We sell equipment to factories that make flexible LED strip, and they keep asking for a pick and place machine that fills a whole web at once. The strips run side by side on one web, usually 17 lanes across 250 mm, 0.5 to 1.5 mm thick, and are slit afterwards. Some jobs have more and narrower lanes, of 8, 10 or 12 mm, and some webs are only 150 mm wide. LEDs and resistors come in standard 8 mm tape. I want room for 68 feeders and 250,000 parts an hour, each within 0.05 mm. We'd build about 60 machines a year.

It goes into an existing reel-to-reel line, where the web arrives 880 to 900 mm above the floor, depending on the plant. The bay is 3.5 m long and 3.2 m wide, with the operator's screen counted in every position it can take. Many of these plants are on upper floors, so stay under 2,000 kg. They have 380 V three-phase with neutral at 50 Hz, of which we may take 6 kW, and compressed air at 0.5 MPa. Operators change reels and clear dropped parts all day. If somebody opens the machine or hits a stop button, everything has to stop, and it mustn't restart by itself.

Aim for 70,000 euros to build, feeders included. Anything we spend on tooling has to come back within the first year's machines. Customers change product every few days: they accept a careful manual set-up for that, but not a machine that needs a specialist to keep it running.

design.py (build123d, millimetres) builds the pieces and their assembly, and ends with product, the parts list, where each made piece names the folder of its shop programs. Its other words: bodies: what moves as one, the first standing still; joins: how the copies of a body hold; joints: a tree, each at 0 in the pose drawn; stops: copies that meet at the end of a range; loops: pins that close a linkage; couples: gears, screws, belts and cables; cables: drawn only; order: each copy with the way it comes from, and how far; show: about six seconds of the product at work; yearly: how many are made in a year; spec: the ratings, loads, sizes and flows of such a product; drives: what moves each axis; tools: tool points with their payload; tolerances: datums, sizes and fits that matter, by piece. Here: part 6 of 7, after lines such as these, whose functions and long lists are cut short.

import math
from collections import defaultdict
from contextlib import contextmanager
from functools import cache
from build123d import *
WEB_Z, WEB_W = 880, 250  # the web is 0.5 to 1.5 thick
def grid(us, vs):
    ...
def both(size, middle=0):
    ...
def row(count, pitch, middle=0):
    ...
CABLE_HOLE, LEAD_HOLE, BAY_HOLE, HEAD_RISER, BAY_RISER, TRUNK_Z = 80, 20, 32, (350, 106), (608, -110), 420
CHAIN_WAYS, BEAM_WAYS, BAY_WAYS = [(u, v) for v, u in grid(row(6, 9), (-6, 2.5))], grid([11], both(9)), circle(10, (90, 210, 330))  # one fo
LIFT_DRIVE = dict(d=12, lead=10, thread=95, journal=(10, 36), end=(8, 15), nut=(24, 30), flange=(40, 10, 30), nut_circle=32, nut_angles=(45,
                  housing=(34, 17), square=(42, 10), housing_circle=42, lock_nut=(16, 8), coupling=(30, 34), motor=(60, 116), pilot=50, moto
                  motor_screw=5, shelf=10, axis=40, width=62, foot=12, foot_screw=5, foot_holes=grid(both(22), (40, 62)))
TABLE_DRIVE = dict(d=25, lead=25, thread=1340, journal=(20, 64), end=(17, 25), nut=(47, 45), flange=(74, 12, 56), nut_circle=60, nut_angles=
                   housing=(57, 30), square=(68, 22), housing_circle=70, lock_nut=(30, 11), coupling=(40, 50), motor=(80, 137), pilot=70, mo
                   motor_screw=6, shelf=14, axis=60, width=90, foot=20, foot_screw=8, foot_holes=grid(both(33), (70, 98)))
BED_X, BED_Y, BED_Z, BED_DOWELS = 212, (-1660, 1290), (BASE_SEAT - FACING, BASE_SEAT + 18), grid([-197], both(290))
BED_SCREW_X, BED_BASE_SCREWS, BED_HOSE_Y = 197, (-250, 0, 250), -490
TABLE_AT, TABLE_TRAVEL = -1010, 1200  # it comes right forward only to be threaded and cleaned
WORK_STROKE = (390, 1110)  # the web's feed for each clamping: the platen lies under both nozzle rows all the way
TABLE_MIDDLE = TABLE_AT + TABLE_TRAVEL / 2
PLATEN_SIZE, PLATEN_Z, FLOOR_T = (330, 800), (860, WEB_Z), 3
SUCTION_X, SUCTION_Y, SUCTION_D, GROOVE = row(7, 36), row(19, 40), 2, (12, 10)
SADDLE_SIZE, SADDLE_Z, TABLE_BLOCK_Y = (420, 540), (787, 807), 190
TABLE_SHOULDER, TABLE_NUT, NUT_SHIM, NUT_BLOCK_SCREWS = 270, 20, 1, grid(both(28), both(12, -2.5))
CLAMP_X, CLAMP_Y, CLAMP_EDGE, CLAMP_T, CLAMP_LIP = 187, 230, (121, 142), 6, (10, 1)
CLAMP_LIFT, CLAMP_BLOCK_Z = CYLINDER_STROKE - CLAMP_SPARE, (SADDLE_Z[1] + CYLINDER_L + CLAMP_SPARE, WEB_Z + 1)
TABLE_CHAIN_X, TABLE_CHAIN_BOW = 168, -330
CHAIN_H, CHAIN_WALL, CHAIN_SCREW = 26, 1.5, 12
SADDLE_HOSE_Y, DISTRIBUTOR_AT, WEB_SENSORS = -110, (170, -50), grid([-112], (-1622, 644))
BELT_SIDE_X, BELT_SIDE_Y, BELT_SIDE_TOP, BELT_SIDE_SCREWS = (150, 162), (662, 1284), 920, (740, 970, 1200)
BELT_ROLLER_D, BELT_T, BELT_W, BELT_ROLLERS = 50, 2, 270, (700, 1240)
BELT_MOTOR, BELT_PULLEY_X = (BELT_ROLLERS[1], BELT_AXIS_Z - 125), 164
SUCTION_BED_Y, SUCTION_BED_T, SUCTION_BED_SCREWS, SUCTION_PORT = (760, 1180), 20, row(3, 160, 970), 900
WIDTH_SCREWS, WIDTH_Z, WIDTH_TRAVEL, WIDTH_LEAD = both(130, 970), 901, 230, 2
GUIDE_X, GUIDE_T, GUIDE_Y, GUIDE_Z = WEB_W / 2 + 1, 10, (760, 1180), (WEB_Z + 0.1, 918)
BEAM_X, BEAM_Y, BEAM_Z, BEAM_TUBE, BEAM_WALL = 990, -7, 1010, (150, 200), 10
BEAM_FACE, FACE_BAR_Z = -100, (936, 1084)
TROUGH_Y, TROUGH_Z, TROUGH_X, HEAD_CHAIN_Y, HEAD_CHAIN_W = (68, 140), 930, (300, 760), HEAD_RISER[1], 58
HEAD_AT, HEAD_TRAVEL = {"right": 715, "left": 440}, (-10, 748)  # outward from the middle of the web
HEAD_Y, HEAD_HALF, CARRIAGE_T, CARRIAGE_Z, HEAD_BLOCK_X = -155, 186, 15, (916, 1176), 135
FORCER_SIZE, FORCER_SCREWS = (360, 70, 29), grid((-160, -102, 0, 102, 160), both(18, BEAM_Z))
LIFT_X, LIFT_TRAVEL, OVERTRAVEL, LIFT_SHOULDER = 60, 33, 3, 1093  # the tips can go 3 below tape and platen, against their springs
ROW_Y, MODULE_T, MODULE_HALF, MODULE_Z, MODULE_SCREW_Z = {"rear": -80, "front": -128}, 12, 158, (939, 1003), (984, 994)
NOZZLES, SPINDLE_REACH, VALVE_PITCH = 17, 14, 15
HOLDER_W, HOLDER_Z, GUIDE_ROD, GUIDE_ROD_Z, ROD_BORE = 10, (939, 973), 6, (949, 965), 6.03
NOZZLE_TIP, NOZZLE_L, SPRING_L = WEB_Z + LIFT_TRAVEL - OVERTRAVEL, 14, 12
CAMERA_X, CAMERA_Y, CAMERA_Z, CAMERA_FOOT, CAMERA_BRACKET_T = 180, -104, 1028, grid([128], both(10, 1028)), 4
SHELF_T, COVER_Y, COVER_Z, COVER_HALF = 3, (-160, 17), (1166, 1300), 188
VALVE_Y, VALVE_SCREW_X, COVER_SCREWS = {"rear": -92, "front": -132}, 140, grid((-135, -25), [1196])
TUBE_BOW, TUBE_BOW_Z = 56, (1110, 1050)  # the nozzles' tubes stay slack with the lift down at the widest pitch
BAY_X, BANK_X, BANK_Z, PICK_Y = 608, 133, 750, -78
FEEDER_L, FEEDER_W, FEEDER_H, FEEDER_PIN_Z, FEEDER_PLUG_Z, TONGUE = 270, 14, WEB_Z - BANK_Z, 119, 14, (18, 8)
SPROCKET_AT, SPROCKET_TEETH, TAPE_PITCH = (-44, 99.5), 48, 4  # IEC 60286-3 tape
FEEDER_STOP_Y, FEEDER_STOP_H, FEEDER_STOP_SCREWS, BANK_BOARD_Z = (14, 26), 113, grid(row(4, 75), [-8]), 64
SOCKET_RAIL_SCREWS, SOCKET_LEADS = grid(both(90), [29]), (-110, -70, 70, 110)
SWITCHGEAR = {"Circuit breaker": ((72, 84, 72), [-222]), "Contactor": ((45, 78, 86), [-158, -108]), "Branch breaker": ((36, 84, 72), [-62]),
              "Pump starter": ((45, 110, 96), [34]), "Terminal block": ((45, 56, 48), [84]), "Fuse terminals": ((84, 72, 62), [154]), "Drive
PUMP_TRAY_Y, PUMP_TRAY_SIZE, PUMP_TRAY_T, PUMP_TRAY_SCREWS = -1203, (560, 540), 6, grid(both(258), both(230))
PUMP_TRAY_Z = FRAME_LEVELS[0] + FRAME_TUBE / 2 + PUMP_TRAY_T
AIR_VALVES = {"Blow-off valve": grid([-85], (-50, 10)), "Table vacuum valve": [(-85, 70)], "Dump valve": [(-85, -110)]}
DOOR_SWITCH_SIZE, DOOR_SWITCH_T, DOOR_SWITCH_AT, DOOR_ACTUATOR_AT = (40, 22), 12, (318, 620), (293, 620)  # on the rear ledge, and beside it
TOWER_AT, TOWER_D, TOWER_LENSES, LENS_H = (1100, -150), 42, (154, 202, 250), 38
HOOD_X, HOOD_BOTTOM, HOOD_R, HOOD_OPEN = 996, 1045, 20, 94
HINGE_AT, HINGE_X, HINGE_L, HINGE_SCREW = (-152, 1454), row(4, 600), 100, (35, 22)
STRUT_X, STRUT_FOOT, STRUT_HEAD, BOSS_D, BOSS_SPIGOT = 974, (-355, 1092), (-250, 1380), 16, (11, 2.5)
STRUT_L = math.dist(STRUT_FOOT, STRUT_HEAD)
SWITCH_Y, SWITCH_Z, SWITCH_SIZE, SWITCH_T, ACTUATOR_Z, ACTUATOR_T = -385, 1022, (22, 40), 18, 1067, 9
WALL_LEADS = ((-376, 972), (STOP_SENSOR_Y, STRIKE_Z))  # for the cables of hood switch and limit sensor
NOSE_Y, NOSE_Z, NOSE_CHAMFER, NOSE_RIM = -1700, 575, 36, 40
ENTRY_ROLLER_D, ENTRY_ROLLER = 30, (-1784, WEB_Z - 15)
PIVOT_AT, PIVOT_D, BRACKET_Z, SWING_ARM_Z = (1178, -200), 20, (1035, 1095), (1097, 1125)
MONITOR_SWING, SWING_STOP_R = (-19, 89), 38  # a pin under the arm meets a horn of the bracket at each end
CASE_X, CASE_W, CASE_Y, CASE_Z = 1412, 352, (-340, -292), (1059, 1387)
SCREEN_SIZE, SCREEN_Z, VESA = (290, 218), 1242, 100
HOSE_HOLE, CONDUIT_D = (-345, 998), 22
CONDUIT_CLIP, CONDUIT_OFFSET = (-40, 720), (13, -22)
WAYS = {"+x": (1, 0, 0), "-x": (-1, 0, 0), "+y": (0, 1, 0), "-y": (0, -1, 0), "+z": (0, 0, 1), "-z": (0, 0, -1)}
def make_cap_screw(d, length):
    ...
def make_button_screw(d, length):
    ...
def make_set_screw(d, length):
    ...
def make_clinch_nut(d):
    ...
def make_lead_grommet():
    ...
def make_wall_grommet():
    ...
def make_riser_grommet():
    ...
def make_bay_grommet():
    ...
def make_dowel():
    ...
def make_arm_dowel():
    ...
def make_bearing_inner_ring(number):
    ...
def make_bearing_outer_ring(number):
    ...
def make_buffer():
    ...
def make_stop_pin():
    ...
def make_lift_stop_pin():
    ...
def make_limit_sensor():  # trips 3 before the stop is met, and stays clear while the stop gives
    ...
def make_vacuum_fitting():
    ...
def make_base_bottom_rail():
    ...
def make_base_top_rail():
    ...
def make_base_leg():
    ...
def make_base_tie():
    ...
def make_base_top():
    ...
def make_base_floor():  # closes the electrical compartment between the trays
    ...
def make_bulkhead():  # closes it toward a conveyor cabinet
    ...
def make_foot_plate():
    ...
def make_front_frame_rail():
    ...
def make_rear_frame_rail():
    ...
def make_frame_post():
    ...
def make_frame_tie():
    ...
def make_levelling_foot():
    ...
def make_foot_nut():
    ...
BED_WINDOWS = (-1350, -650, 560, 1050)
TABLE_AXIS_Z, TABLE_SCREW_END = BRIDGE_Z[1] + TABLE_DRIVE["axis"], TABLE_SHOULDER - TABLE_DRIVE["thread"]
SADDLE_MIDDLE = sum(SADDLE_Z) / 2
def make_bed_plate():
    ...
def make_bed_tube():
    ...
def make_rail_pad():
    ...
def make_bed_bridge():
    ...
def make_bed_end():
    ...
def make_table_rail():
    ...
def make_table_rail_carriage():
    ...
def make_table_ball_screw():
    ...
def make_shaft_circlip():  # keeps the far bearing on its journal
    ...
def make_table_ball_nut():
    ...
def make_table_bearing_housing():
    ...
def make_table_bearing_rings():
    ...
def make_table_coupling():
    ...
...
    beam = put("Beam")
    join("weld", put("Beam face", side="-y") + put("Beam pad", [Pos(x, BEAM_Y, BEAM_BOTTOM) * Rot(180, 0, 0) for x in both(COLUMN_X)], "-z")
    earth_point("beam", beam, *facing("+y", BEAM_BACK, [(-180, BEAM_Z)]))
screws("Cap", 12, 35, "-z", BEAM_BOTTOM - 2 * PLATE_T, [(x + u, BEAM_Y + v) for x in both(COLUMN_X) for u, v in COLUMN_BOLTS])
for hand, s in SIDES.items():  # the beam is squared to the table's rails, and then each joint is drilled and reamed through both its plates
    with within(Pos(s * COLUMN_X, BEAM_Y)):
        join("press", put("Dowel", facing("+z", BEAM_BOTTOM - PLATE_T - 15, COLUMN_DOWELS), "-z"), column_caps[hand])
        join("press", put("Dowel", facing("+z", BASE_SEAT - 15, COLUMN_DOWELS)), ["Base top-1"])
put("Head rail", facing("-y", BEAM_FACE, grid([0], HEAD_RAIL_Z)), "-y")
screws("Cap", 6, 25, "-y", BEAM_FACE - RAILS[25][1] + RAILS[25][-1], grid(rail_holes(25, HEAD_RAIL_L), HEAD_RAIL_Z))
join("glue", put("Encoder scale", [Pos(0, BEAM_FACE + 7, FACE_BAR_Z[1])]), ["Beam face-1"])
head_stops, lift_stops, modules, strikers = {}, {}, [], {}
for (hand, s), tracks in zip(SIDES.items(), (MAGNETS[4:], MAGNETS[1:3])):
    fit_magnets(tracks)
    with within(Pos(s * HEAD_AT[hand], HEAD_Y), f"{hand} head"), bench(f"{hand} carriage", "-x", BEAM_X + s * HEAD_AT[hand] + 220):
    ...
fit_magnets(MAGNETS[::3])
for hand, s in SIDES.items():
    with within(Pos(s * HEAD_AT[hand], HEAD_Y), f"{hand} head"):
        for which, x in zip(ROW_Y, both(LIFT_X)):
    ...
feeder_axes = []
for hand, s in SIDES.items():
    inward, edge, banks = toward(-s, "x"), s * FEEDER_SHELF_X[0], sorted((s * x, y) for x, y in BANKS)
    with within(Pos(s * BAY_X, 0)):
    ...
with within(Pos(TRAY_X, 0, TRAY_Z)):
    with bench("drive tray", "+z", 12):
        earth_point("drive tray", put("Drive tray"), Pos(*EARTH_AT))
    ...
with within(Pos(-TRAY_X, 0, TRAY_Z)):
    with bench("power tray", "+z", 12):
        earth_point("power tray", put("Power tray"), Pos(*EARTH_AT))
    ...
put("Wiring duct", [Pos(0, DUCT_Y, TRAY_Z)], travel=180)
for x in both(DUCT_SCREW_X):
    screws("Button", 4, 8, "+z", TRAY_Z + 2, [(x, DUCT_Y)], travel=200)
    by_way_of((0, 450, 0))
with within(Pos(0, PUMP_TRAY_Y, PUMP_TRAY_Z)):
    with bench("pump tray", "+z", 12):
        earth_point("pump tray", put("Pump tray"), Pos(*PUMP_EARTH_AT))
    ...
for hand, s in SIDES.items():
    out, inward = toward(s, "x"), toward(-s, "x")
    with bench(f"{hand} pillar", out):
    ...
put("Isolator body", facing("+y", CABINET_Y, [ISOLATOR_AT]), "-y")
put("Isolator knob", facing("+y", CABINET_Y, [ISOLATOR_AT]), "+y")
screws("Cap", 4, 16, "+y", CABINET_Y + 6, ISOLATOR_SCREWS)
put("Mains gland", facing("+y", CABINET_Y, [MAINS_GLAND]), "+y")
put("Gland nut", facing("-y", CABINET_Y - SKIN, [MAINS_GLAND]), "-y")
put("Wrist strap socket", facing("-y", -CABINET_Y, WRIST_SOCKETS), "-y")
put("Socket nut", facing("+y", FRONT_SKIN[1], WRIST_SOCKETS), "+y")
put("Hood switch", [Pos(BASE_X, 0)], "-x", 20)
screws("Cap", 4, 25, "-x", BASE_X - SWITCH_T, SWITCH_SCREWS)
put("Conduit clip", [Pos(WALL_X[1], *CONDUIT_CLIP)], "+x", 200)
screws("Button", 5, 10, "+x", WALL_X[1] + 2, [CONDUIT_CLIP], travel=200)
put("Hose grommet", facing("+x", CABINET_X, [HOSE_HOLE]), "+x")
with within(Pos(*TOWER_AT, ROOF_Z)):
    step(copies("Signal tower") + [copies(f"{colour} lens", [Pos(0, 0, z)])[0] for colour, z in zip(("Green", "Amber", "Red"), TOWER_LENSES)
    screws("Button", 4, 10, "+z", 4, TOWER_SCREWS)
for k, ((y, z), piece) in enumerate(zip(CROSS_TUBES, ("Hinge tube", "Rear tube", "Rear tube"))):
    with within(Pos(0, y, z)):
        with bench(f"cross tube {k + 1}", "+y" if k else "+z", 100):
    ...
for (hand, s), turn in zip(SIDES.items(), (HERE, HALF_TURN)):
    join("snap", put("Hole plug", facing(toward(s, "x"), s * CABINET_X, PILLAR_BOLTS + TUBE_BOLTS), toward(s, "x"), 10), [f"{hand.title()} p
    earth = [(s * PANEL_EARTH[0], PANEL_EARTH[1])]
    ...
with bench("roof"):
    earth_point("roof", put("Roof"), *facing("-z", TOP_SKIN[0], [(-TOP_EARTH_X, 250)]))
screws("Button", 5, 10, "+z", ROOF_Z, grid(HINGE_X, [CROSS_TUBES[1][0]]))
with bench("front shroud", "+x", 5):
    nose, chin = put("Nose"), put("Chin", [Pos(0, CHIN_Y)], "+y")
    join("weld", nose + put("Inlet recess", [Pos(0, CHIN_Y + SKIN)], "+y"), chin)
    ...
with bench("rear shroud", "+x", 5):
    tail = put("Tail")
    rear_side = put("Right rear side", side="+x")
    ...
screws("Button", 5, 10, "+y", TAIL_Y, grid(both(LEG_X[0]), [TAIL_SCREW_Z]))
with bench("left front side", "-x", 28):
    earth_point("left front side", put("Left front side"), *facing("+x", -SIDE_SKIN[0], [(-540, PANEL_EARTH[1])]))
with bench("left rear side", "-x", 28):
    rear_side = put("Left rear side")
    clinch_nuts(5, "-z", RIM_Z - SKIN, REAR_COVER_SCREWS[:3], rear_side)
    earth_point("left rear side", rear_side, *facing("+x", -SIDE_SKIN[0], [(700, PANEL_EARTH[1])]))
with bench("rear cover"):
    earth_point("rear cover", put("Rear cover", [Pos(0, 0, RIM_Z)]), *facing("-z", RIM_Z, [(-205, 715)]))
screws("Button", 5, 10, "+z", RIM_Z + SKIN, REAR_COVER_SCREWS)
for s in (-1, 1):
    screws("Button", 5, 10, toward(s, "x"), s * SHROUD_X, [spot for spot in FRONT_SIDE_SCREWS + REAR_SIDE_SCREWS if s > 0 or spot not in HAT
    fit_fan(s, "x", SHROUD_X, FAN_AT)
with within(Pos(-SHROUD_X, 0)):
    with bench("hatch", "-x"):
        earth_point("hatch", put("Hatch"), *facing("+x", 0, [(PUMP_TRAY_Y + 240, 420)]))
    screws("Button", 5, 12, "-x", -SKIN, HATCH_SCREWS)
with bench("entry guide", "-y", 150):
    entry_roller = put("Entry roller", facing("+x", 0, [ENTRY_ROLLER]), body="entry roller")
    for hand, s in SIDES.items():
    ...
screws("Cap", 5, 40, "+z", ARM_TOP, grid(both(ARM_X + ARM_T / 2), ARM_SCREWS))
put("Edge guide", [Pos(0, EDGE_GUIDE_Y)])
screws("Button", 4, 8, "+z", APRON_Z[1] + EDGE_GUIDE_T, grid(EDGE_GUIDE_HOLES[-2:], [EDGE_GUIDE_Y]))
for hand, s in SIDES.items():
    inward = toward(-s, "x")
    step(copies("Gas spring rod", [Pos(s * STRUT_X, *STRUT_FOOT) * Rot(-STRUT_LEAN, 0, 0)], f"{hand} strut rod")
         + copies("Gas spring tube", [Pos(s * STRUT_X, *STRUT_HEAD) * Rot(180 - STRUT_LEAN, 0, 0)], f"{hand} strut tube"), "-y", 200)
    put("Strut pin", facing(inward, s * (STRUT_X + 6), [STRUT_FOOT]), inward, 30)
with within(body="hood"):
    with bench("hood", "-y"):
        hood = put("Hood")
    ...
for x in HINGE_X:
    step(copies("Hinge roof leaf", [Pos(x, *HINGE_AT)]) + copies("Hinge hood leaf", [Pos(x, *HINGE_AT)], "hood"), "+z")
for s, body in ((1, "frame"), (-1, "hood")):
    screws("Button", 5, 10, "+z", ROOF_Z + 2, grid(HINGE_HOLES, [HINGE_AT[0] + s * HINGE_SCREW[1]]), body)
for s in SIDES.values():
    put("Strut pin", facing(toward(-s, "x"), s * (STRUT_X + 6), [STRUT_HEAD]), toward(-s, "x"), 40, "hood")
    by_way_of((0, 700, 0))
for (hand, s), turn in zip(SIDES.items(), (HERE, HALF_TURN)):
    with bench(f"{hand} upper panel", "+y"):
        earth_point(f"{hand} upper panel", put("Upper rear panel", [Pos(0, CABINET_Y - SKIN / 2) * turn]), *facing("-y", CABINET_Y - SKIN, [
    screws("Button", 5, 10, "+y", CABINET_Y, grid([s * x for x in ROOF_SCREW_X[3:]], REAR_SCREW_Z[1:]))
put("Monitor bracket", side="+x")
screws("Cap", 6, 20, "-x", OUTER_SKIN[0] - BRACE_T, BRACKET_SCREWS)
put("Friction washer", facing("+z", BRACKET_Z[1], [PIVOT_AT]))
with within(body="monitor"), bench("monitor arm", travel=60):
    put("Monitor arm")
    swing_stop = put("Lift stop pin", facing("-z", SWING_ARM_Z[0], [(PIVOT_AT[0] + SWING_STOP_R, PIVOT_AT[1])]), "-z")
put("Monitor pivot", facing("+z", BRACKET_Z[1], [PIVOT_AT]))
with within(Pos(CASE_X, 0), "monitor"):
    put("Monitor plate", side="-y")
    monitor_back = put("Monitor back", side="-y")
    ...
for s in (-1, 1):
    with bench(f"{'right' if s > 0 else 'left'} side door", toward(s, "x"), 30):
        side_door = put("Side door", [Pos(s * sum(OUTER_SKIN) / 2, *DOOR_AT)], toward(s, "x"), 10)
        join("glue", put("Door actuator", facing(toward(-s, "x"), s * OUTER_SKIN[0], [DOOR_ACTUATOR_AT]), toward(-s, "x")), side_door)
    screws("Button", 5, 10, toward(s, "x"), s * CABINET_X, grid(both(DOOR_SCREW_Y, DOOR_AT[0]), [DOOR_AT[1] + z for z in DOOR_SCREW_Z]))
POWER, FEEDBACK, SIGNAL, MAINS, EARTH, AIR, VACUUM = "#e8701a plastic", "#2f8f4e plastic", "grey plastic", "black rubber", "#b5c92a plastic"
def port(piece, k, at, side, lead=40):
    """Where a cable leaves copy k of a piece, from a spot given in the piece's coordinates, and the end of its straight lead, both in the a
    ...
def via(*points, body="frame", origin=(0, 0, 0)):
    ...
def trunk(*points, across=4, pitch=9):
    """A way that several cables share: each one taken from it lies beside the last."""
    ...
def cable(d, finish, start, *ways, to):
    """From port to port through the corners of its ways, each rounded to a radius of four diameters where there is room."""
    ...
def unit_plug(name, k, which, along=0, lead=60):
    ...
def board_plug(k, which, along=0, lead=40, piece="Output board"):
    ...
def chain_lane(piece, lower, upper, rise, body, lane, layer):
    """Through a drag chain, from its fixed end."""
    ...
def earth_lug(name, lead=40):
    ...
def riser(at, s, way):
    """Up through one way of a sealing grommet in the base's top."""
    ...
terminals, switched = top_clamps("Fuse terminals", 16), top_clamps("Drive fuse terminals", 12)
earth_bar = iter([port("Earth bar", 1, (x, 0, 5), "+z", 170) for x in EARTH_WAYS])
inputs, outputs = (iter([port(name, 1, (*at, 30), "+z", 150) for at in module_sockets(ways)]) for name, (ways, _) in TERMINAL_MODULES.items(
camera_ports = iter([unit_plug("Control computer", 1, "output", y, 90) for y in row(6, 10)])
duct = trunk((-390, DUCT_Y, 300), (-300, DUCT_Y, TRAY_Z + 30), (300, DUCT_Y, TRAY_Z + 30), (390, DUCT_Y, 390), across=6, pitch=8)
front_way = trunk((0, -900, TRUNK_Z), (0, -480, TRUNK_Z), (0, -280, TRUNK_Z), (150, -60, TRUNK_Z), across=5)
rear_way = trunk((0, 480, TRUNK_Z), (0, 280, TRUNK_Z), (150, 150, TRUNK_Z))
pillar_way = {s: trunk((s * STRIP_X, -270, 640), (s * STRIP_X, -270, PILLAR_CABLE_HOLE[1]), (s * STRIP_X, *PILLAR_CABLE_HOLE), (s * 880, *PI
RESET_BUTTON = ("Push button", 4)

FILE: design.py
relay = iter([port("Safety relay", 1, (x, y, SWITCHGEAR["Safety relay"][0][2]), "+z", 60) for x in row(3, 14) for y in row(5, 10)])
cable(4, SIGNAL, next(terminals), to=next(relay))
for k in (1, 2):
    for y in both(10):  # coil, mirror contact
        cable(3, SIGNAL, next(relay), to=port("Contactor", k, (0, y, SWITCHGEAR["Contactor"][0][2]), "+z", 70))
cable(5, SIGNAL, next(relay), next(duct), to=unit_plug("Head servo drive", 1, "signal", -18))
cable(4, SIGNAL, next(relay), next(duct), to=next(inputs))
for k, s in enumerate(SIDES.values(), 1):
    cable(5, SIGNAL, port("Emergency stop body", k, (0, 0, -47), "-z", 80), next(pillar_way[s]), next(duct)[::-1] if s > 0 else [], to=next(relay))
    cable(4, SIGNAL, port("Door switch", k, (-s * DOOR_SWITCH_SIZE[0] / 2, 0, DOOR_SWITCH_T / 2), toward(-s, "x"), 60), next(pillar_way[s])[2:], next(duct)[::-1] if s > 0 else [], to=next(relay))
    for piece, n in [("Red push button", k)] + [("Push button", 4 * k - i) for i in range(4)]:
        lead = port(piece, n, (0, 0, -30), "-z", 90)
        if (piece, n) == RESET_BUTTON:
            cable(4, SIGNAL, lead, next(pillar_way[s]), next(duct)[::-1], to=next(relay))
        else:
            cable(4, SIGNAL, lead, next(pillar_way[s]), next(duct) if s < 0 else [], to=next(inputs))
cable(5, SIGNAL, port("Emergency stop body", 3, (0, 0, -47), "-z", 80), via((-220, 1150, 660), (-220, 1150, 480)), next(rear_way)[:2], to=next(relay))
cable(4, SIGNAL, port("Hood switch", 1, (-15, WALL_LEADS[0][0], SWITCH_Z - 20), "-z", 30), via((1025, *WALL_LEADS[0]), (1025, -270, 900)), next(pillar_way[1]), next(duct)[::-1], to=next(relay))
cable(6, SIGNAL, port("Signal tower", 1, (0, 0, 0), "-z"), via((TOWER_AT[0], -270, 1250)), next(pillar_way[1]), to=next(outputs))
for k in (1, 2):
    cable(3, EARTH, port("Wrist strap socket", k, (0, 0, -20), "-z"), next(pillar_way[1])[1:], next(duct)[::-1], to=next(earth_bar))

# Monitor
DISPLAY_EDGE = (sum(CASE_Y) / 2, SCREEN_Z - SCREEN_SIZE[1] / 2 - 13)
display_port = port("Display", 1, (-80, *DISPLAY_EDGE), "-z", 180)
conduit = port("Conduit clip", 1, (*CONDUIT_OFFSET, 7.5), "-z", 220) + via((1030, HOSE_HOLE[0], 510), (1030, *HOSE_HOLE), (1200, *HOSE_HOLE))
cable(8, SIGNAL, next(camera_ports), next(pillar_way[1])[:1:-1], via((1040, 40, 850)), port("Conduit clip", 1, (*CONDUIT_OFFSET, 0), "+z", 130)[1:], conduit, to=display_port)
cable(CONDUIT_D, MAINS, conduit, to=display_port)  # corrugated conduit; its loop in the pillar is drawn out through the grommet as the monitor swings
cable(3, MAINS, port("Keyboard", 1, (165, 40, 12), "+x", 30), via((195, -330, 1030), (120, -316, 1030), body="monitor", origin=(CASE_X, 0, 0)), to=port("Display", 1, (120, *DISPLAY_EDGE), "-z"))
cable(3, MAINS, port("Mouse", 1, (-55, 0, 8), "-x"), to=port("Display", 1, (30, *DISPLAY_EDGE), "-z", 90))


# Air and vacuum
def regulator_port(piece, k, side):
    return port(piece, k, (0, side * 18, 35), toward(side, "y"), 30)


def valve_port(piece, k, side):
    return port(piece, k, (side * 20, 0, 14), toward(side, "x"), 30)


def over_tray(*points):
    return via(*points, origin=(0, PUMP_TRAY_Y, PUMP_TRAY_Z))


def arch(start, z):
    """A port, and a corner straight above the end of its lead."""
    body, end = start[-1]
    return [*start, (body, Vector(end.X, end.Y, PUMP_TRAY_Z + z))]


vacuum = iter([port("Vacuum pump", 1, (x, 165, 225), "+y", 70) for x in row(4, 16)])
cable(10, AIR, port("Air inlet", 1, (0, 0, -20), "-z"), to=port("Air service unit", 1, (0, -25, AIR_PORT_Z), "-y"))
cable(6, AIR, port("Air service unit", 1, (12, 25, AIR_PORT_Z), "+y", 30), to=arch(valve_port("Dump valve", 1, 1), AIR_PORT_Z))
cable(4, SIGNAL, port("Dump valve", 1, (0, 0, 60), "+z", 190), next(front_way)[:3], to=next(switched))
cable(4, SIGNAL, port("Air service unit", 1, (-35, 19, AIR_PORT_Z), "+y"), next(front_way), to=next(inputs))
for k in (1, 2):
    cable(6, AIR, arch(port("Dump valve", 1, (-20, 15 - 10 * k, 14), "-x", 10 + 20 * k), AIR_PORT_Z), to=arch(regulator_port("Pressure regulator", k, -1), AIR_PORT_Z))
    cable(6, AIR, regulator_port("Pressure regulator", 1, 1), to=valve_port("Blow-off valve", k, -1))
cable(6, AIR, regulator_port("Pressure regulator", 2, 1), over_tray((-145, 188, 45), (-145, 136, 30)), to=port("Clamp valve", 1, (20, -13.5, 9), "-y"))
cable(6, VACUUM, next(vacuum), over_tray((-35, 235, 200)), to=arch(valve_port("Table vacuum valve", 1, 1), 70))
cable(6, VACUUM, next(vacuum), over_tray((-50, 245, 210)), to=arch(regulator_port("Vacuum regulator", 1, 1), 130))
for coil in (port("Clamp valve", 1, (60, 38, 9), "+y"), *[port(name, k + 1, (0, 0, 60), "+z", 190) for name, spots in AIR_VALVES.items() if name != "Dump valve" for k in range(len(spots))]):
    cable(4, SIGNAL, coil, next(front_way), to=next(outputs))

# Table
TABLE_CHAIN = ("Table drag chain", TABLE_CHAIN_BOW - TABLE_MIDDLE, TABLE_CHAIN_BOW - TABLE_AT, SADDLE_Z[0] - BED_Z[1], "table")
ON_TABLE = dict(body="table", origin=(0, TABLE_AT, 0))


def to_table(lane):
    return via((TABLE_CHAIN_X - lane, BED_HOSE_Y - 10, 450), (TABLE_CHAIN_X - lane, BED_HOSE_Y - 10, BED_Z[1] + CHAIN_H / 2)) + chain_lane(*TABLE_CHAIN, lane, 0)


def distributor(x, y, z, side, lead=15):
    return port("Air distributor", 1, (DISTRIBUTOR_AT[0] + x, DISTRIBUTOR_AT[1] + y, SADDLE_Z[0] - z), side, lead)


cable(6, VACUUM, arch(valve_port("Table vacuum valve", 1, -1), 260), to_table(-14), via((225, -35, 774), (225, -75, 774), (225, -75, PLATEN_PORT[1]), **ON_TABLE), to=port("Vacuum fitting", 1, (0, 0, 17), "+z", 43))
for lane, x in ((10, 0), (-2, 20)):
    cable(6, AIR, port("Clamp valve", 1, (x, 13.5, 9), "+y", 60), to_table(lane), to=distributor(TABLE_CHAIN_X - lane - DISTRIBUTOR_AT[0], 18, CHAIN_H / 2, "+y"))
for k, (s, end) in enumerate(grid((1, -1), (-1, 1)), 1):
    for z, lane in ((6, -4), (41, 4)):
        x, y = s * CLAMP_X + lane, SADDLE_HOSE_Y + 8 * end + lane
        start = distributor(6 + 8 * end + lane, -18, 10, "-y") if s > 0 else distributor(-22, 8 * end + lane, 6, "-x", 60)
        cable(4, AIR, start, via((x, y, SADDLE_Z[0] - 8 - 2 * s), (x, y, SADDLE_Z[1] + z), **ON_TABLE), to=port("Clamp cylinder", k, (0, -17.75, z), "-y", 20))
for z, which, d, finish in ((52, "output", 8, POWER), (16, "signal", 6, FEEDBACK)):
    side, length = TABLE_DRIVE["motor"]
    cable(d, finish, port("Table servo", 1, (0, side / 2 + 8, length - z), "+y", 200), next(rear_way), to=unit_plug("Table servo drive", 1, which, 12))
for k, (y, way) in enumerate(((BED_WINDOWS[0] - 30, front_way), (BED_WINDOWS[2] + 20, rear_way)), 1):
    cable(4, SIGNAL, port("Limit sensor", k, (0, 0, -26), "-z", 20), via((0, y, SADDLE_MIDDLE), (0, y, 480)), next(way), to=next(inputs))
cable(4, SIGNAL, port("Web sensor", 1, (0, 0, -26), "-z"), via((-40, -1580, 770), (20, -1500, 700), (20, BED_WINDOWS[0], 680), (20, BED_WINDOWS[0], 480)), next(front_way), to=next(inputs))

# Belt conveyor and entry
BELT_DROP = trunk((0, BED_WINDOWS[3], 700), (0, BED_WINDOWS[3], 480), across=2)
cable(4, SIGNAL, port("Web sensor", 2, (0, 0, -26), "-z", 60), next(BELT_DROP), next(rear_way), to=next(inputs))
cable(8, POWER, port("Transport motor", 1, (0, 0, -128), "-z"), next(BELT_DROP), next(rear_way), to=unit_plug("Stepper drive", 1, "output", lead=100))
cable(7, POWER, port("Width motor", 1, (-21.15, 0, -25), "-x", 140), via((100, WIDTH_SCREWS[0], 740)), next(BELT_DROP), next(rear_way), to=unit_plug("Stepper drive", 2, "output", lead=100))
cable(6, VACUUM, arch(regulator_port("Vacuum regulator", 1, -1), 200), next(front_way)[:3], next(rear_way)[1::-1], next(BELT_DROP)[::-1], via((100, SUCTION_PORT, 740), (200, SUCTION_PORT, 740)), to=port("Vacuum fitting", 2, (0, 0, 17), "+z", 33))
cable(4, MAINS, port("Ioniser bar", 1, (-110, 12, 0), "+y", 30),
      via((0, NOSE_Y - 25, 840), (0, NOSE_Y + 50, 840), (0, NOSE_Y + 50, BED_Z[1] + 4), (0, BED_HOSE_Y, BED_Z[1] + 4), (0, BED_HOSE_Y, 450), origin=(-TABLE_CHAIN_X, 0, 0)),
      next(front_way)[1:3], to=next(terminals))


# Feeder bays
def socket_lead(bank, which, lead=55):
    return port("Feeder socket rail", bank, (SOCKET_LEADS[which], FEEDER_STOP_Y[0], FEEDER_PLUG_Z), "+y", lead)


for k, s in enumerate(SIDES.values(), 1):
    bay_way = iter([riser(BAY_RISER, s, way) for way in BAY_WAYS])
    cable(6, SIGNAL, next(camera_ports), next(bay_way), via((s * 290, -140, 650)), to=port("Camera", 3 + k, (0, 0, 29), "+z", 80))
    cable(5, SIGNAL, next(terminals), next(duct) if s > 0 else [], next(bay_way), to=board_plug(3 + 2 * k, "in", lead=60))
    cable(5, SIGNAL, board_plug(3 + 2 * k, "out", lead=54 - 24 * s), to=board_plug(4 + 2 * k, "in", lead=54 + 24 * s))
    cable(7, SIGNAL, next(switched), next(duct) if s > 0 else [], next(bay_way), to=socket_lead(2 * k - 1, 2, 80))
    cable(7, SIGNAL, socket_lead(2 * k - 1, 3, 70 - 24 * s), to=socket_lead(2 * k, 0, 70 + 24 * s))
    for bank in (2 * k - 1, 2 * k):
        cable(7, SIGNAL, board_plug(4 + bank, "field"), to=socket_lead(bank, 1, 64))

# Heads
for k, (hand, s) in enumerate(SIDES.items(), 1):
    on_head = dict(body=f"{hand} head", origin=(s * HEAD_AT[hand], HEAD_Y, 0))
    chain = (f"{hand.title()} head drag chain", HEAD_CHAIN_BOW[hand] - CHAIN_ANCHOR, HEAD_CHAIN_BOW[hand] - HEAD_AT[hand] + 65, HEAD_CHAIN_RISE, f"{hand} head")
    lanes = iter(CHAIN_WAYS)

    def to_head(height, *points):
        """Up through the base, along the drag chain, and over the beam at that height."""
        layer, lane = next(lanes)
        y, x = HEAD_CHAIN_Y + s * lane, s * (TROUGH_X[0] - 40 + layer)
        rise = riser(HEAD_RISER, s, (layer, lane)) + via((x, y, 800), (x, y, TROUGH_Z + SHELF_T + CHAIN_H / 2 - layer))
        return rise + chain_lane(*chain, lane, layer) + via((-s * 65, y - HEAD_Y, height), *points, **on_head)

    behind_beam = via((s * 40, 20, BEAM_TOP + 4), (s * 40, 160, BEAM_TOP + 4), (s * 270, 160, 900)) + riser(HEAD_RISER, s, BEAM_WAYS[0])[::-1]
    cable(4, SIGNAL, port("Limit sensor", 1 + 2 * k, (0, 0, -26), "-z", 19), behind_beam, to=next(inputs))
    cable(4, SIGNAL, port("Limit sensor", 2 + 2 * k, (0, 0, -26), "-z", 60), next(pillar_way[s])[2:], to=next(inputs))
    cable(8, POWER, unit_plug("Head servo drive", k, "output"), to_head(1205), to=port("Linear motor forcer", k, (-s * 65, 24, BEAM_Z + FORCER_SIZE[1] / 2), "+z", 160))
    cable(5, FEEDBACK, unit_plug("Head servo drive", k, "signal", 12), to_head(1195, (-s * 45, 45, 1195)), to=port("Encoder read head", k, (-s * 18, 45, 1097), toward(-s, "x"), 27))
    cable(4, EARTH, next(earth_bar), next(duct)[:3] if s > 0 else [], to_head(HEAD_EARTH[1]), to=earth_lug(f"{hand} head", 80))
    for lift, which in enumerate(ROW_Y, 2 * k - 1):
        side, length = LIFT_DRIVE["motor"]
        for z, plug, d, finish in ((52, "output", 7, POWER), (16, "signal", 6, FEEDBACK)):
            socket = port("Lift servo", lift, (0, side / 2 + 8, length - z), "+y", 60)
            cable(d, finish, unit_plug("Lift servo drive", lift, plug, 12, 80), to_head(socket[0][1].Z), to=socket)
        cable(6, SIGNAL, board_plug(lift, "field", lead=50), via((166 * (-1) ** lift, -55, 1240), **on_head), to=port("Valve coils", lift, (130 * (-1) ** lift, 0, 57), toward((-1) ** lift, "x"), 36))
        for n, x in enumerate(VALVE_X, NOZZLES * (lift - 1) + 1):  # bowed for the lift's travel
            bow = via(*[(x, VALVE_Y[which] - TUBE_BOW, z) for z in TUBE_BOW_Z], **on_head)
            cable(4, VACUUM, port("Valve manifold", lift, (x, 0, -8), "-z", 20), bow, to=port("Spindle barb", n, (0, 0, 13), "+z", 20))
    cable(5, SIGNAL, next(terminals), next(duct)[:3] if s > 0 else [], to_head(1255, (-22, 60, 1255), (-22, -85, 1255), (-106, -85, 1255)), to=board_plug(2 * k - 1, "in"))
    cable(5, SIGNAL, board_plug(2 * k - 1, "out"), via((-106, -90, 1285), (170, -90, 1285), **on_head), to=board_plug(2 * k, "in"))
    for n, end in ((1, 1),) if s > 0 else ((2, 1), (3, -1)):
        cable(6, SIGNAL, next(camera_ports), to_head(1265, (end * 12, 60, 1265), (end * 12, CAMERA_Y, 1265), *[(*CAMERA_LEADS[end > 0], z) for z in (1265, 1140)]),
              to=port("Camera", n, (0, 0, 29), "+z", 25))
    for island, y, d, finish, source, z in ((2 * k - 1, 7, 8, VACUUM, next(vacuum), 1275), (2 * k, 7, 6, AIR, arch(valve_port("Blow-off valve", k, 1), 250), 1255)):
        inlet = port("Valve manifold", island, (-132, y, 13), "-x", 36)
        cable(d, finish, source, next(front_way)[:3], to_head(z, (0, 60, z), (0, inlet[0][1].Y - HEAD_Y, z), (-168, inlet[0][1].Y - HEAD_Y, z)), to=inlet)
    for y, d, finish in ((7, 8, VACUUM), (-5, 4, AIR)):
        cable(d, finish, port("Valve manifold", 2 * k - 1, (132, y, 13), "+x", 5 * d), to=port("Valve manifold", 2 * k, (132, -y, 13), "+x", 5 * d))


# ---------------------------------------------------------------- Motion
X, Y, Z = WAYS["+x"], WAYS["+y"], WAYS["+z"]
joints, stops, couples, loops, drives, tools = [], [], [], [], [], []


def joint(name, kind, on, moves, at, axis, span=None, ends=(), **more):
    joints.append({"name": name, "type": kind, "on": on, "moves": moves, "at": at, "axis": axis, **({"range": span} if span else {}), **more})
    stops.extend({"joint": name, "at": value, "between": pair} for value, pair in zip(span or (), ends))


def drive(name, by, rated, peak, speed, brake=False):
    drives.append({"joint": name, "by": by, "rated": rated, "peak": peak, "speed": speed, "brake": brake})


def screw_couple(turning, sliding, lead, between):
    couples.append({"follows": turning, "drive": sliding, "ratio": -360 / lead, "between": between, "unit": True})


for k, (hand, s) in enumerate(SIDES.items(), 1):
    span = [s * (x - HEAD_AT[hand]) for x in HEAD_TRAVEL][::s]
    joint(f"{hand} traverse", "slide", "frame", f"{hand} head", (s * HEAD_AT[hand], BEAM_FACE, BEAM_Z), X, span, head_stops[hand][::s], flexes=f"{hand.title()} head drag chain-1")
    drive(f"{hand} traverse", [f"Magnet track-{k + 1}", f"Linear motor forcer-{k}"], 550, 1300, 2500)
for k, (hand, which, head_x, x) in enumerate(modules, 1):
    name, at = f"{hand} {which}", (head_x + x, HEAD_Y + LIFT_AXIS[1], LIFT_SHOULDER)
    joint(f"{name} lift", "slide", f"{hand} head", f"{name} module", at, Z, [-LIFT_TRAVEL, 0], [[f"Lift slide-{k}", pin] for pin in lift_stops[f"{name} module"]])
    joint(f"{name} screw", "hinge", f"{hand} head", f"{name} screw", at, Z)
    screw_couple(f"{name} screw", f"{name} lift", LIFT_DRIVE["lead"], [f"Lift ball screw-{k}", f"Lift ball nut-{k}"])
    drive(f"{name} lift", [f"Lift servo-{k}", f"Lift servo rotor-{k}"], 360, 1080, 400, True)
    tools.append({"on": f"Nozzle-{NOZZLES * k - NOZZLES // 2}", "at": (head_x, HEAD_Y + ROW_Y[which], NOZZLE_TIP), "payload_kg": 0.005})

joint("row step", "slide", "frame", "table", (0, TABLE_AT, TABLE_AXIS_Z), Y, [0, TABLE_TRAVEL], [["Saddle-1", "Buffer-1"], ["Saddle-1", "Buffer-3"]], flexes="Table drag chain-1")
joint("table screw", "hinge", "frame", "table screw", (0, TABLE_SHOULDER, TABLE_AXIS_Z), Y)
screw_couple("table screw", "row step", TABLE_DRIVE["lead"], ["Table ball screw-1", "Table ball nut-1"])
drive("row step", ["Table servo-1", "Table servo rotor-1"], 540, 1620, 600)
for k, (hand, s) in zip((1, 3), SIDES.items()):
    cylinder = [f"Clamp cylinder-{k}", f"Clamp piston rod-{k}"]
    joint(f"{hand} clamp", "slide", "table", f"{hand} clamp", (s * CLAMP_X, TABLE_AT, WEB_Z), Z, [0, CLAMP_LIFT], [[f"Clamp strip-{k // 2 + 1}", "Platen-1"], cylinder])
    drive(f"{hand} clamp", cylinder, 94, 235, 100)  # two cylinders pull, at 0.2 MPa as set and 0.5 MPa at most; one is named

joint("web transport", "hinge", "frame", "drive roller", (0, *BELT_AXES[1]), WAYS["-x"])
joint("idle roller", "hinge", "frame", "idle roller", (0, *BELT_AXES[0]), WAYS["-x"])

joint("transport rotor", "hinge", "frame", "transport rotor", (BELT_SIDE_X[0], *BELT_MOTOR), WAYS["-x"])
joint("entry roller", "hinge", "frame", "entry roller", (0, *ENTRY_ROLLER), WAYS["-x"])  # turned by the web
couples.append({"follows": "idle roller", "drive": "web transport", "between": ["Idle roller-1", "Drive roller-1"], "belt": "Conveyor belt-1"})
couples.append({"follows": "transport rotor", "drive": "web transport", "between": ["Motor pulley-1", "Roller pulley-1"], "belt": "Transport timing belt-1"})
drive("web transport", ["Transport motor-1", "Transport motor rotor-1"], 1.8, 3, 1500)

joint("width", "slide", "frame", "width guide", (GUIDE_X, *WIDTH_AXES[0]), X, [-WIDTH_TRAVEL, 0], [["Moving guide-1", *narrow_stop], [*wide_stop, "Right belt side-1"]])
for name, spot in zip(("front width screw", "rear width screw"), WIDTH_AXES):
    joint(name, "hinge", "frame", name, (0, *spot), X)
screw_couple("front width screw", "width", WIDTH_LEAD, ["Width motor screw-1", "Width motor nut-1"])
couples.append({"follows": "rear width screw", "drive": "front width screw", "between": ["Width pulley-2", "Width pulley-1"], "belt": "Width timing belt-1"})
drive("width", ["Width motor-1", "Width motor screw-1"], 150, 300, 15)

for k, at in enumerate(feeder_axes, 1):
    joint(f"feeder {k}", "hinge", "frame", f"sprocket {k}", at, WAYS["-x"])
    drive(f"feeder {k}", [f"Feeder-{k}", f"Feeder sprocket-{k}"], 0.1, 0.25, 300)

joint("hood", "hinge", "frame", "hood", (0, *HINGE_AT), WAYS["-x"], [0, HOOD_OPEN], [["Hood cheek-1", f"Stop pin-{len(places['Stop pin']) - 1}"]], holds_by=["Gas spring tube-1", "Gas spring rod-1"])
for hand, s in SIDES.items():
    foot, head = (s * STRUT_X, *STRUT_FOOT), (s * STRUT_X, *STRUT_HEAD)
    joint(f"{hand} strut swing", "hinge", "frame", f"{hand} strut rod", foot, X)
    joint(f"{hand} strut", "slide", f"{hand} strut rod", f"{hand} strut tube", head, [(b - a) / STRUT_L for a, b in zip(foot, head)], [-20, 178])
    loops.append({"between": [f"{hand} strut tube", "hood"], "at": head, "axis": X})
joint("monitor swing", "hinge", "frame", "monitor", (*PIVOT_AT, SWING_ARM_Z[0]), Z, list(MONITOR_SWING), [[*swing_stop, "Monitor bracket-1"]] * 2, holds_by=["Friction washer-1", "Monitor arm-1"])


def heads_at(right, left):
    return {"right traverse": right - HEAD_AT["right"], "left traverse": HEAD_AT["left"] - left}


def dip(pick=(), place=()):
    """Down into the tapes' pockets, or to the top of a part on the web, and up again."""
    levels = {**dict.fromkeys(pick, WEB_Z - OVERTRAVEL / 2), **dict.fromkeys(place, WEB_Z + 0.5)}
    return [{"move": {f"{name} lift": (z - NOZZLE_TIP) * down for name, z in levels.items()}, "seconds": 0.15} for down in (1, 0)]


def web_fed(length):
    """The table carries the web, and the belt takes up as much."""
    return {"row step": WORK_STROKE[0] + length, "web transport": round(360 * length / math.pi / (BELT_ROLLER_D + BELT_T)), "entry roller": round(360 * length / math.pi / ENTRY_ROLLER_D)}


def fetch_web(seconds, **more):
    """The clamps open, and the table slides under the standing web to the start of its working stroke."""
    opened, shut = ({"move": {f"{hand} clamp": z for hand in SIDES}, "seconds": 0.2} for z in (CLAMP_LIFT, 0))
    return [opened, {"move": {"row step": WORK_STROKE[0], **more}, "seconds": seconds}, shut]


INNER_BANK, OUTER_BANK = both(BANK_X, BAY_X)
show = [*fetch_web(0.8, **heads_at(OUTER_BANK, OUTER_BANK)), *dip(pick=["right front"]),
        {"move": heads_at(INNER_BANK, OUTER_BANK), "seconds": 0.25}, *dip(pick=["right rear", "left front"]),
        {"move": heads_at(0, INNER_BANK), "seconds": 0.35}, *dip(pick=["left rear"], place=["right front", "right rear"]),
        {"move": {**heads_at(OUTER_BANK, 0), **web_fed(96), **{f"feeder {k + 1}": 360 / SPROCKET_TEETH for k in range(len(feeder_axes))}}, "seconds": 0.5},
        *dip(pick=["right front"], place=["left front", "left rear"]),
        {"move": {**heads_at(HEAD_AT["right"], HEAD_AT["left"]), **web_fed(WORK_STROKE[1] - WORK_STROKE[0])}, "seconds": 1.1},
        *fetch_web(1.3)]

# The passages of platen and nozzle carry vacuum: 0.8 bar below the room
SUCTION_HOLE = (SUCTION_X[-1], TABLE_AT + SUCTION_Y[len(SUCTION_Y) // 2], WEB_Z - 1)
FIRST_NOZZLE = (HEAD_AT["right"] + NOZZLE_X[0], HEAD_Y + ROW_Y["front"])
flows = [{"of": "air", "bar": 0.8, "in": SUCTION_HOLE, "out": (PLATEN_SIZE[0] / 2 + 10, TABLE_AT + PLATEN_PORT[0], PLATEN_PORT[1]), "bore": 1.5},
         {"of": "air", "bar": 0.8, "in": (*FIRST_NOZZLE, NOZZLE_TIP + 1), "out": (*FIRST_NOZZLE, HOLDER_Z[1] + 12), "bore": 1.2}]

if __name__ == "__main__":
    assembly = Compound(children=[
        *[place * make_base_bottom_rail() for place in places["Base bottom rail"]],  # Base bottom rail
        *[place * make_base_leg() for place in places["Base leg"]],  # Base leg
        *[place * make_base_top_rail() for place in places["Base top rail"]],  # Base top rail
        *[place * make_base_tie() for place in places["Base tie"]],  # Base tie
        places["Base floor"][0] * make_base_floor(),  # Base floor-1
        *[place * make_bulkhead() for place in places["Bulkhead"]],  # Bulkhead
        places["Base top"][0] * make_base_top(),  # Base top-1
        *[place * make_foot_plate() for place in places["Foot plate"]],  # Foot plate
        *[place * make_earth_stud() for place in places["Earth stud"]],  # Earth stud
        *[place * make_earth_terminal() for place in places["Earth terminal"]],  # Earth terminal
        *[place * make_earth_nut() for place in places["Earth nut"]],  # Earth nut
        *[place * make_foot_nut() for place in places["Foot nut"]],  # Foot nut
        *[place * make_levelling_foot() for place in places["Levelling foot"]],  # Levelling foot
        *[place * make_riser_grommet() for place in places["Riser grommet"]],  # Riser grommet
        *[place * make_bay_grommet() for place in places["Bay grommet"]],  # Bay grommet
        *[place * make_wall_grommet() for place in places["Wall grommet"]],  # Wall grommet
        *[place * make_front_frame_rail() for place in places["Front frame rail"]],  # Front frame rail
        *[place * make_frame_post() for place in places["Frame post"]],  # Frame post
        *[place * make_frame_tie() for place in places["Frame tie"]],  # Frame tie
        *[place * make_cap_screw(8, 16) for place in places["Cap screw M8x16"]],  # Cap screw M8x16
        *[place * make_rear_frame_rail() for place in places["Rear frame rail"]],  # Rear frame rail
        places["Bed plate"][0] * make_bed_plate(),  # Bed plate-1
        *[place * make_bed_tube() for place in places["Bed tube"]],  # Bed tube
        *[place * make_bed_bridge() for place in places["Bed bridge"]],  # Bed bridge
        *[place * make_rail_pad() for place in places["Rail pad"]],  # Rail pad
        *[place * make_bed_end() for place in places["Bed end"]],  # Bed end
        places["Deck bridge"][0] * make_deck_bridge(),  # Deck bridge-1
        *[place * make_cap_screw(6, 30) for place in places["Cap screw M6x30"]],  # Cap screw M6x30
        *[place * make_dowel() for place in places["Dowel"]],  # Dowel
        places["Entry apron"][0] * make_entry_apron(),  # Entry apron-1
        *[place * make_cap_screw(6, 25) for place in places["Cap screw M6x25"]],  # Cap screw M6x25
        *[place * make_table_rail() for place in places["Table rail"]],  # Table rail
        *[place * make_cap_screw(5, 20) for place in places["Cap screw M5x20"]],  # Cap screw M5x20
        *[place * make_table_rail_carriage() for place in places["Table rail carriage"]],  # Table rail carriage
        places["Table drive bracket"][0] * make_table_drive_bracket(),  # Table drive bracket-1
        places["Table bearing housing"][0] * make_table_bearing_housing(),  # Table bearing housing-1
        places["Table bearing rings"][0] * make_table_bearing_rings(),  # Table bearing rings-1
        *[place * make_cap_screw(6, 35) for place in places["Cap screw M6x35"]],  # Cap screw M6x35
        places["Table ball screw"][0] * make_table_ball_screw(),  # Table ball screw-1
        places["Table ball nut"][0] * make_table_ball_nut(),  # Table ball nut-1
        places["Table nut block"][0] * make_table_nut_block(),  # Table nut block-1
        *[place * make_cap_screw(6, 25) for place in places["Cap screw M6x25, thread lock"]],  # Cap screw M6x25, thread lock
        places["Table coupling"][0] * make_table_coupling(),  # Table coupling-1
        places["Table servo"][0] * make_table_servo(),  # Table servo-1
        places["Table servo rotor"][0] * make_table_servo_rotor(),  # Table servo rotor-1
        *[place * make_cap_screw(6, 20) for place in places["Cap screw M6x20"]],  # Cap screw M6x20
        *[place * make_set_screw(6, 8) for place in places["Set screw M6x8, thread lock"]],  # Set screw M6x8, thread lock
        places["Bearing 6204 inner ring"][0] * make_bearing_inner_ring(6204),  # Bearing 6204 inner ring-1
        places["Bearing 6204 outer ring"][0] * make_bearing_outer_ring(6204),  # Bearing 6204 outer ring-1
        places["Shaft circlip"][0] * make_shaft_circlip(),  # Shaft circlip-1
        places["Screw end block"][0] * make_screw_end_block(),  # Screw end block-1
        *[place * make_cap_screw(8, 30) for place in places["Cap screw M8x30"]],  # Cap screw M8x30
        places["Table coupling guard"][0] * make_table_coupling_guard(),  # Table coupling guard-1
        *[place * make_button_screw(4, 8) for place in places["Button screw M4x8"]],  # Button screw M4x8
        *[place * make_table_stop() for place in places["Table stop"]],  # Table stop
        *[place * make_cap_screw(8, 60) for place in places["Cap screw M8x60"]],  # Cap screw M8x60
        *[place * make_buffer() for place in places["Buffer"]],  # Buffer
        *[place * make_limit_sensor() for place in places["Limit sensor"]],  # Limit sensor
        places["Table drag chain"][0] * make_table_drag_chain(),  # Table drag chain-1
        *[place * make_button_screw(5, 10) for place in places["Button screw M5x10"]],  # Button screw M5x10
        places["Nut shim"][0] * make_nut_shim(),  # Nut shim-1
        places["Saddle"][0] * make_saddle(),  # Saddle-1
        *[place * make_guide_bush() for place in places["Guide bush"]],  # Guide bush
        *[place * make_clamp_cylinder() for place in places["Clamp cylinder"]],  # Clamp cylinder
        *[place * make_clamp_piston_rod() for place in places["Clamp piston rod"]],  # Clamp piston rod
        *[place * make_cap_screw(5, 25) for place in places["Cap screw M5x25, thread lock"]],  # Cap screw M5x25, thread lock
        places["Air distributor"][0] * make_air_distributor(),  # Air distributor-1
        *[place * make_cap_screw(5, 30) for place in places["Cap screw M5x30, thread lock"]],  # Cap screw M5x30, thread lock
        *[place * make_cap_screw(8, 35) for place in places["Cap screw M8x35, thread lock"]],  # Cap screw M8x35, thread lock
        *[place * make_button_screw(5, 12) for place in places["Button screw M5x12, thread lock"]],  # Button screw M5x12, thread lock
        *[place * make_table_cheek() for place in places["Table cheek"]],  # Table cheek
        places["Entry deck"][0] * make_entry_deck(),  # Entry deck-1
        *[place * make_web_sensor() for place in places["Web sensor"]],  # Web sensor
        *[place * make_sensor_nut() for place in places["Sensor nut"]],  # Sensor nut
        places["Deck"][0] * make_deck(),  # Deck-1
        places["Platen floor"][0] * make_platen_floor(),  # Platen floor-1
        places["Platen"][0] * make_platen(),  # Platen-1
        *[place * make_cap_screw(6, 80) for place in places["Cap screw M6x80, thread lock"]],  # Cap screw M6x80, thread lock
        *[place * make_vacuum_fitting() for place in places["Vacuum fitting"]],  # Vacuum fitting
        *[place * make_platen_ramp() for place in places["Platen ramp"]],  # Platen ramp
        *[place * make_button_screw(4, 8) for place in places["Button screw M4x8, thread lock"]],  # Button screw M4x8, thread lock
        *[place * make_guide_post() for place in places["Guide post"]],  # Guide post
        *[place * make_clamp_block() for place in places["Clamp block"]],  # Clamp block
        *[place * make_cap_screw(6, 20) for place in places["Cap screw M6x20, thread lock"]],  # Cap screw M6x20, thread lock
        *[place * make_clamp_strip() for place in places["Clamp strip"]],  # Clamp strip
        *[place * make_button_screw(6, 16) for place in places["Button screw M6x16, thread lock"]],  # Button screw M6x16, thread lock
        places["Left belt side"][0] * make_left_belt_side(),  # Left belt side-1
        *[place * make_bearing_inner_ring(625) for place in places["Bearing 625 inner ring"]],  # Bearing 625 inner ring
        *[place * make_bearing_outer_ring(625) for place in places["Bearing 625 outer ring"]],  # Bearing 625 outer ring
        places["Suction bed"][0] * make_suction_bed(),  # Suction bed-1
        places["Suction bed floor"][0] * make_suction_bed_floor(),  # Suction bed floor-1
        places["Fixed guide"][0] * make_fixed_guide(),  # Fixed guide-1
        *[place * make_stop_pin() for place in places["Stop pin"]],  # Stop pin
        places["Idle roller"][0] * make_idle_roller(),  # Idle roller-1
        *[place * make_bearing_inner_ring(6001) for place in places["Bearing 6001 inner ring"]],  # Bearing 6001 inner ring
        *[place * make_bearing_outer_ring(6001) for place in places["Bearing 6001 outer ring"]],  # Bearing 6001 outer ring
        places["Drive roller"][0] * make_drive_roller(),  # Drive roller-1
        places["Conveyor belt"][0] * make_conveyor_belt(),  # Conveyor belt-1
        places["Moving guide"][0] * make_moving_guide(),  # Moving guide-1
        places["Width motor nut"][0] * make_width_motor_nut(),  # Width motor nut-1
        *[place * make_cap_screw(3, 10) for place in places["Cap screw M3x10, thread lock"]],  # Cap screw M3x10, thread lock
        places["Width lead nut"][0] * make_width_lead_nut(),  # Width lead nut-1
        places["Width lead screw"][0] * make_width_lead_screw(),  # Width lead screw-1
        places["Right belt side"][0] * make_right_belt_side(),  # Right belt side-1
        places["Width motor"][0] * make_width_motor(),  # Width motor-1
        places["Width motor screw"][0] * make_width_motor_screw(),  # Width motor screw-1
        *[place * make_cap_screw(3, 16) for place in places["Cap screw M3x16"]],  # Cap screw M3x16
        places["Transport motor"][0] * make_transport_motor(),  # Transport motor-1
        places["Transport motor rotor"][0] * make_transport_motor_rotor(),  # Transport motor rotor-1
        *[place * make_cap_screw(5, 16) for place in places["Cap screw M5x16"]],  # Cap screw M5x16
        places["Motor pulley"][0] * make_motor_pulley(),  # Motor pulley-1
        places["Roller pulley"][0] * make_roller_pulley(),  # Roller pulley-1
        places["Transport timing belt"][0] * make_transport_timing_belt(),  # Transport timing belt-1
        *[place * make_set_screw(4, 8) for place in places["Set screw M4x8, thread lock"]],  # Set screw M4x8, thread lock
        *[place * make_set_screw(4, 6) for place in places["Set screw M4x6, thread lock"]],  # Set screw M4x6, thread lock
        *[place * make_width_pulley() for place in places["Width pulley"]],  # Width pulley
        places["Width timing belt"][0] * make_width_timing_belt(),  # Width timing belt-1
        *[place * make_set_screw(4, 5) for place in places["Set screw M4x5, thread lock"]],  # Set screw M4x5, thread lock
        *[place * make_guard_post() for place in places["Guard post"]],  # Guard post
        places["Pulley guard"][0] * make_pulley_guard(),  # Pulley guard-1
        *[place * make_column_plate() for place in places["Column plate"]],  # Column plate
        *[place * make_column() for place in places["Column"]],  # Column
        *[place * make_cap_screw(12, 35) for place in places["Cap screw M12x35"]],  # Cap screw M12x35
        places["Beam"][0] * make_beam(),  # Beam-1
        places["Beam face"][0] * make_beam_face(),  # Beam face-1
        *[place * make_beam_pad() for place in places["Beam pad"]],  # Beam pad
        *[place * make_head_rail() for place in places["Head rail"]],  # Head rail
        places["Encoder scale"][0] * make_encoder_scale(),  # Encoder scale-1
        *[place * make_magnet_track() for place in places["Magnet track"]],  # Magnet track
        *[place * make_carriage_plate() for place in places["Carriage plate"]],  # Carriage plate
        *[place * make_head_rail_carriage() for place in places["Head rail carriage"]],  # Head rail carriage
        *[place * make_cap_screw(6, 16) for place in places["Cap screw M6x16, thread lock"]],  # Cap screw M6x16, thread lock
        *[place * make_linear_motor_forcer() for place in places["Linear motor forcer"]],  # Linear motor forcer
        *[place * make_cap_screw(5, 16) for place in places["Cap screw M5x16, thread lock"]],  # Cap screw M5x16, thread lock
        *[place * make_encoder_read_head() for place in places["Encoder read head"]],  # Encoder read head
        *[place * make_cap_screw(4, 20) for place in places["Cap screw M4x20, thread lock"]],  # Cap screw M4x20, thread lock
        *[place * make_striker() for place in places["Striker"]],  # Striker
        *[place * make_chain_arm() for place in places["Chain arm"]],  # Chain arm
        *[place * make_head_buffer() for place in places["Head buffer"]],  # Head buffer
        *[place * make_lift_rail() for place in places["Lift rail"]],  # Lift rail
        *[place * make_lift_rail_carriage() for place in places["Lift rail carriage"]],  # Lift rail carriage
        *[place * make_lift_stop_pin() for place in places["Lift stop pin"]],  # Lift stop pin
        *[place * make_lift_drive_bracket() for place in places["Lift drive bracket"]],  # Lift drive bracket
        *[place * make_lift_bearing_housing() for place in places["Lift bearing housing"]],  # Lift bearing housing
        *[place * make_lift_bearing_rings() for place in places["Lift bearing rings"]],  # Lift bearing rings
        *[place * make_lift_ball_screw() for place in places["Lift ball screw"]],  # Lift ball screw
        *[place * make_lift_ball_nut() for place in places["Lift ball nut"]],  # Lift ball nut
        *[place * make_lift_nut_block() for place in places["Lift nut block"]],  # Lift nut block
        *[place * make_lift_coupling() for place in places["Lift coupling"]],  # Lift coupling
        *[place * make_lift_servo() for place in places["Lift servo"]],  # Lift servo
        *[place * make_lift_servo_rotor() for place in places["Lift servo rotor"]],  # Lift servo rotor
        *[place * make_rear_lift_arm() for place in places["Rear lift arm"]],  # Rear lift arm
        *[place * make_lift_slide() for place in places["Lift slide"]],  # Lift slide
        *[place * make_arm_dowel() for place in places["Arm dowel"]],  # Arm dowel
        *[place * make_cap_screw(4, 16) for place in places["Cap screw M4x16, thread lock"]],  # Cap screw M4x16, thread lock
        *[place * make_cap_screw(5, 20) for place in places["Cap screw M5x20, thread lock"]],  # Cap screw M5x20, thread lock
        *[place * make_lift_coupling_guard() for place in places["Lift coupling guard"]],  # Lift coupling guard
        *[place * make_front_lift_arm() for place in places["Front lift arm"]],  # Front lift arm
        *[place * make_module_plate() for place in places["Module plate"]],  # Module plate
        *[place * make_pitch_scale() for place in places["Pitch scale"]],  # Pitch scale
        *[place * make_nozzle_holder() for place in places["Nozzle holder"]],  # Nozzle holder
        *[place * make_lock_rod() for place in places["Lock rod"]],  # Lock rod
        *[place * make_guide_rod() for place in places["Guide rod"]],  # Guide rod
        *[place * make_set_screw(3, 4) for place in places["Set screw M3x4, thread lock"]],  # Set screw M3x4, thread lock
        *[place * make_spline_nut() for place in places["Spline nut"]],  # Spline nut
        *[place * make_spline_shaft() for place in places["Spline shaft"]],  # Spline shaft
        *[place * make_spindle_barb() for place in places["Spindle barb"]],  # Spindle barb
        *[place * make_spindle_spring() for place in places["Spindle spring"]],  # Spindle spring
        *[place * make_nozzle_seat() for place in places["Nozzle seat"]],  # Nozzle seat
        *[place * make_nozzle() for place in places["Nozzle"]],  # Nozzle
        *[place * make_nozzle_o_ring() for place in places["Nozzle O-ring"]],  # Nozzle O-ring
        *[place * make_camera_bracket() for place in places["Camera bracket"]],  # Camera bracket
        *[place * make_camera() for place in places["Camera"]],  # Camera
        *[place * make_camera_light() for place in places["Camera light"]],  # Camera light
        *[place * make_button_screw(4, 10) for place in places["Button screw M4x10, thread lock"]],  # Button screw M4x10, thread lock
        *[place * make_head_shelf() for place in places["Head shelf"]],  # Head shelf
        *[place * make_clinch_nut(4) for place in places["Clinch nut M4"]],  # Clinch nut M4
        *[place * make_lead_grommet() for place in places["Lead grommet"]],  # Lead grommet
        *[place * make_edge_trim() for place in places["Edge trim"]],  # Edge trim
        *[place * make_clinch_nut(5) for place in places["Clinch nut M5"]],  # Clinch nut M5
        *[place * make_button_screw(5, 10) for place in places["Button screw M5x10, thread lock"]],  # Button screw M5x10, thread lock
        *[place * make_cap_screw(4, 10) for place in places["Cap screw M4x10, thread lock"]],  # Cap screw M4x10, thread lock
        *[place * make_standoff() for place in places["Standoff"]],  # Standoff
        *[place * make_output_board() for place in places["Output board"]],  # Output board
        *[place * make_button_screw(3, 6) for place in places["Button screw M3x6, thread lock"]],  # Button screw M3x6, thread lock
        *[place * make_valve_manifold() for place in places["Valve manifold"]],  # Valve manifold
        *[place * make_valve_coils() for place in places["Valve coils"]],  # Valve coils
        *[place * make_head_cover() for place in places["Head cover"]],  # Head cover
        *[place * make_stop_block() for place in places["Stop block"]],  # Stop block
        *[place * make_shock_absorber() for place in places["Shock absorber"]],  # Shock absorber
        *[place * make_absorber_nut() for place in places["Absorber nut"]],  # Absorber nut
        *[place * make_cap_screw(10, 50) for place in places["Cap screw M10x50"]],  # Cap screw M10x50
        *[place * make_chain_trough() for place in places["Chain trough"]],  # Chain trough
        places["Right head drag chain"][0] * make_right_head_drag_chain(),  # Right head drag chain-1
        places["Left head drag chain"][0] * make_left_head_drag_chain(),  # Left head drag chain-1
        *[place * make_feeder_shelf() for place in places["Feeder shelf"]],  # Feeder shelf
        *[place * make_feeder_cheek() for place in places["Feeder cheek"]],  # Feeder cheek
        *[place * make_tape_chute() for place in places["Tape chute"]],  # Tape chute
        *[place * make_camera_post() for place in places["Camera post"]],  # Camera post
        *[place * make_cap_screw(4, 12) for place in places["Cap screw M4x12"]],  # Cap screw M4x12
        *[place * make_feeder_seat() for place in places["Feeder seat"]],  # Feeder seat
        *[place * make_feeder_stop() for place in places["Feeder stop"]],  # Feeder stop
        *[place * make_feeder_socket_rail() for place in places["Feeder socket rail"]],  # Feeder socket rail
        *[place * make_cap_screw(4, 10) for place in places["Cap screw M4x10"]],  # Cap screw M4x10
        *[place * make_feeder_locator() for place in places["Feeder locator"]],  # Feeder locator
        *[place * make_set_screw(4, 6) for place in places["Set screw M4x6"]],  # Set screw M4x6
        *[place * make_button_screw(3, 6) for place in places["Button screw M3x6"]],  # Button screw M3x6
        *[place * make_cap_screw(8, 35) for place in places["Cap screw M8x35"]],  # Cap screw M8x35
        *[place * make_feeder_index_motor() for place in places["Feeder index motor"]],  # Feeder index motor
        *[place * make_feeder_peel_motor() for place in places["Feeder peel motor"]],  # Feeder peel motor
        *[place * make_feeder() for place in places["Feeder"]],  # Feeder
        *[place * make_feeder_sprocket() for place in places["Feeder sprocket"]],  # Feeder sprocket
        *[place * make_feeder_latch() for place in places["Feeder latch"]],  # Feeder latch

        places["Drive tray"][0] * make_drive_tray(),  # Drive tray-1
        *[place * make_head_servo_drive() for place in places["Head servo drive"]],  # Head servo drive
        places["Table servo drive"][0] * make_table_servo_drive(),  # Table servo drive-1
        *[place * make_lift_servo_drive() for place in places["Lift servo drive"]],  # Lift servo drive
        *[place * make_stepper_drive() for place in places["Stepper drive"]],  # Stepper drive
        places["Control computer"][0] * make_control_computer(),  # Control computer-1
        places["Sensor terminal module"][0] * make_sensor_terminal_module(),  # Sensor terminal module-1
        places["Valve terminal module"][0] * make_valve_terminal_module(),  # Valve terminal module-1
        places["Input board"][0] * make_input_board(),  # Input board-1
        places["Power tray"][0] * make_power_tray(),  # Power tray-1
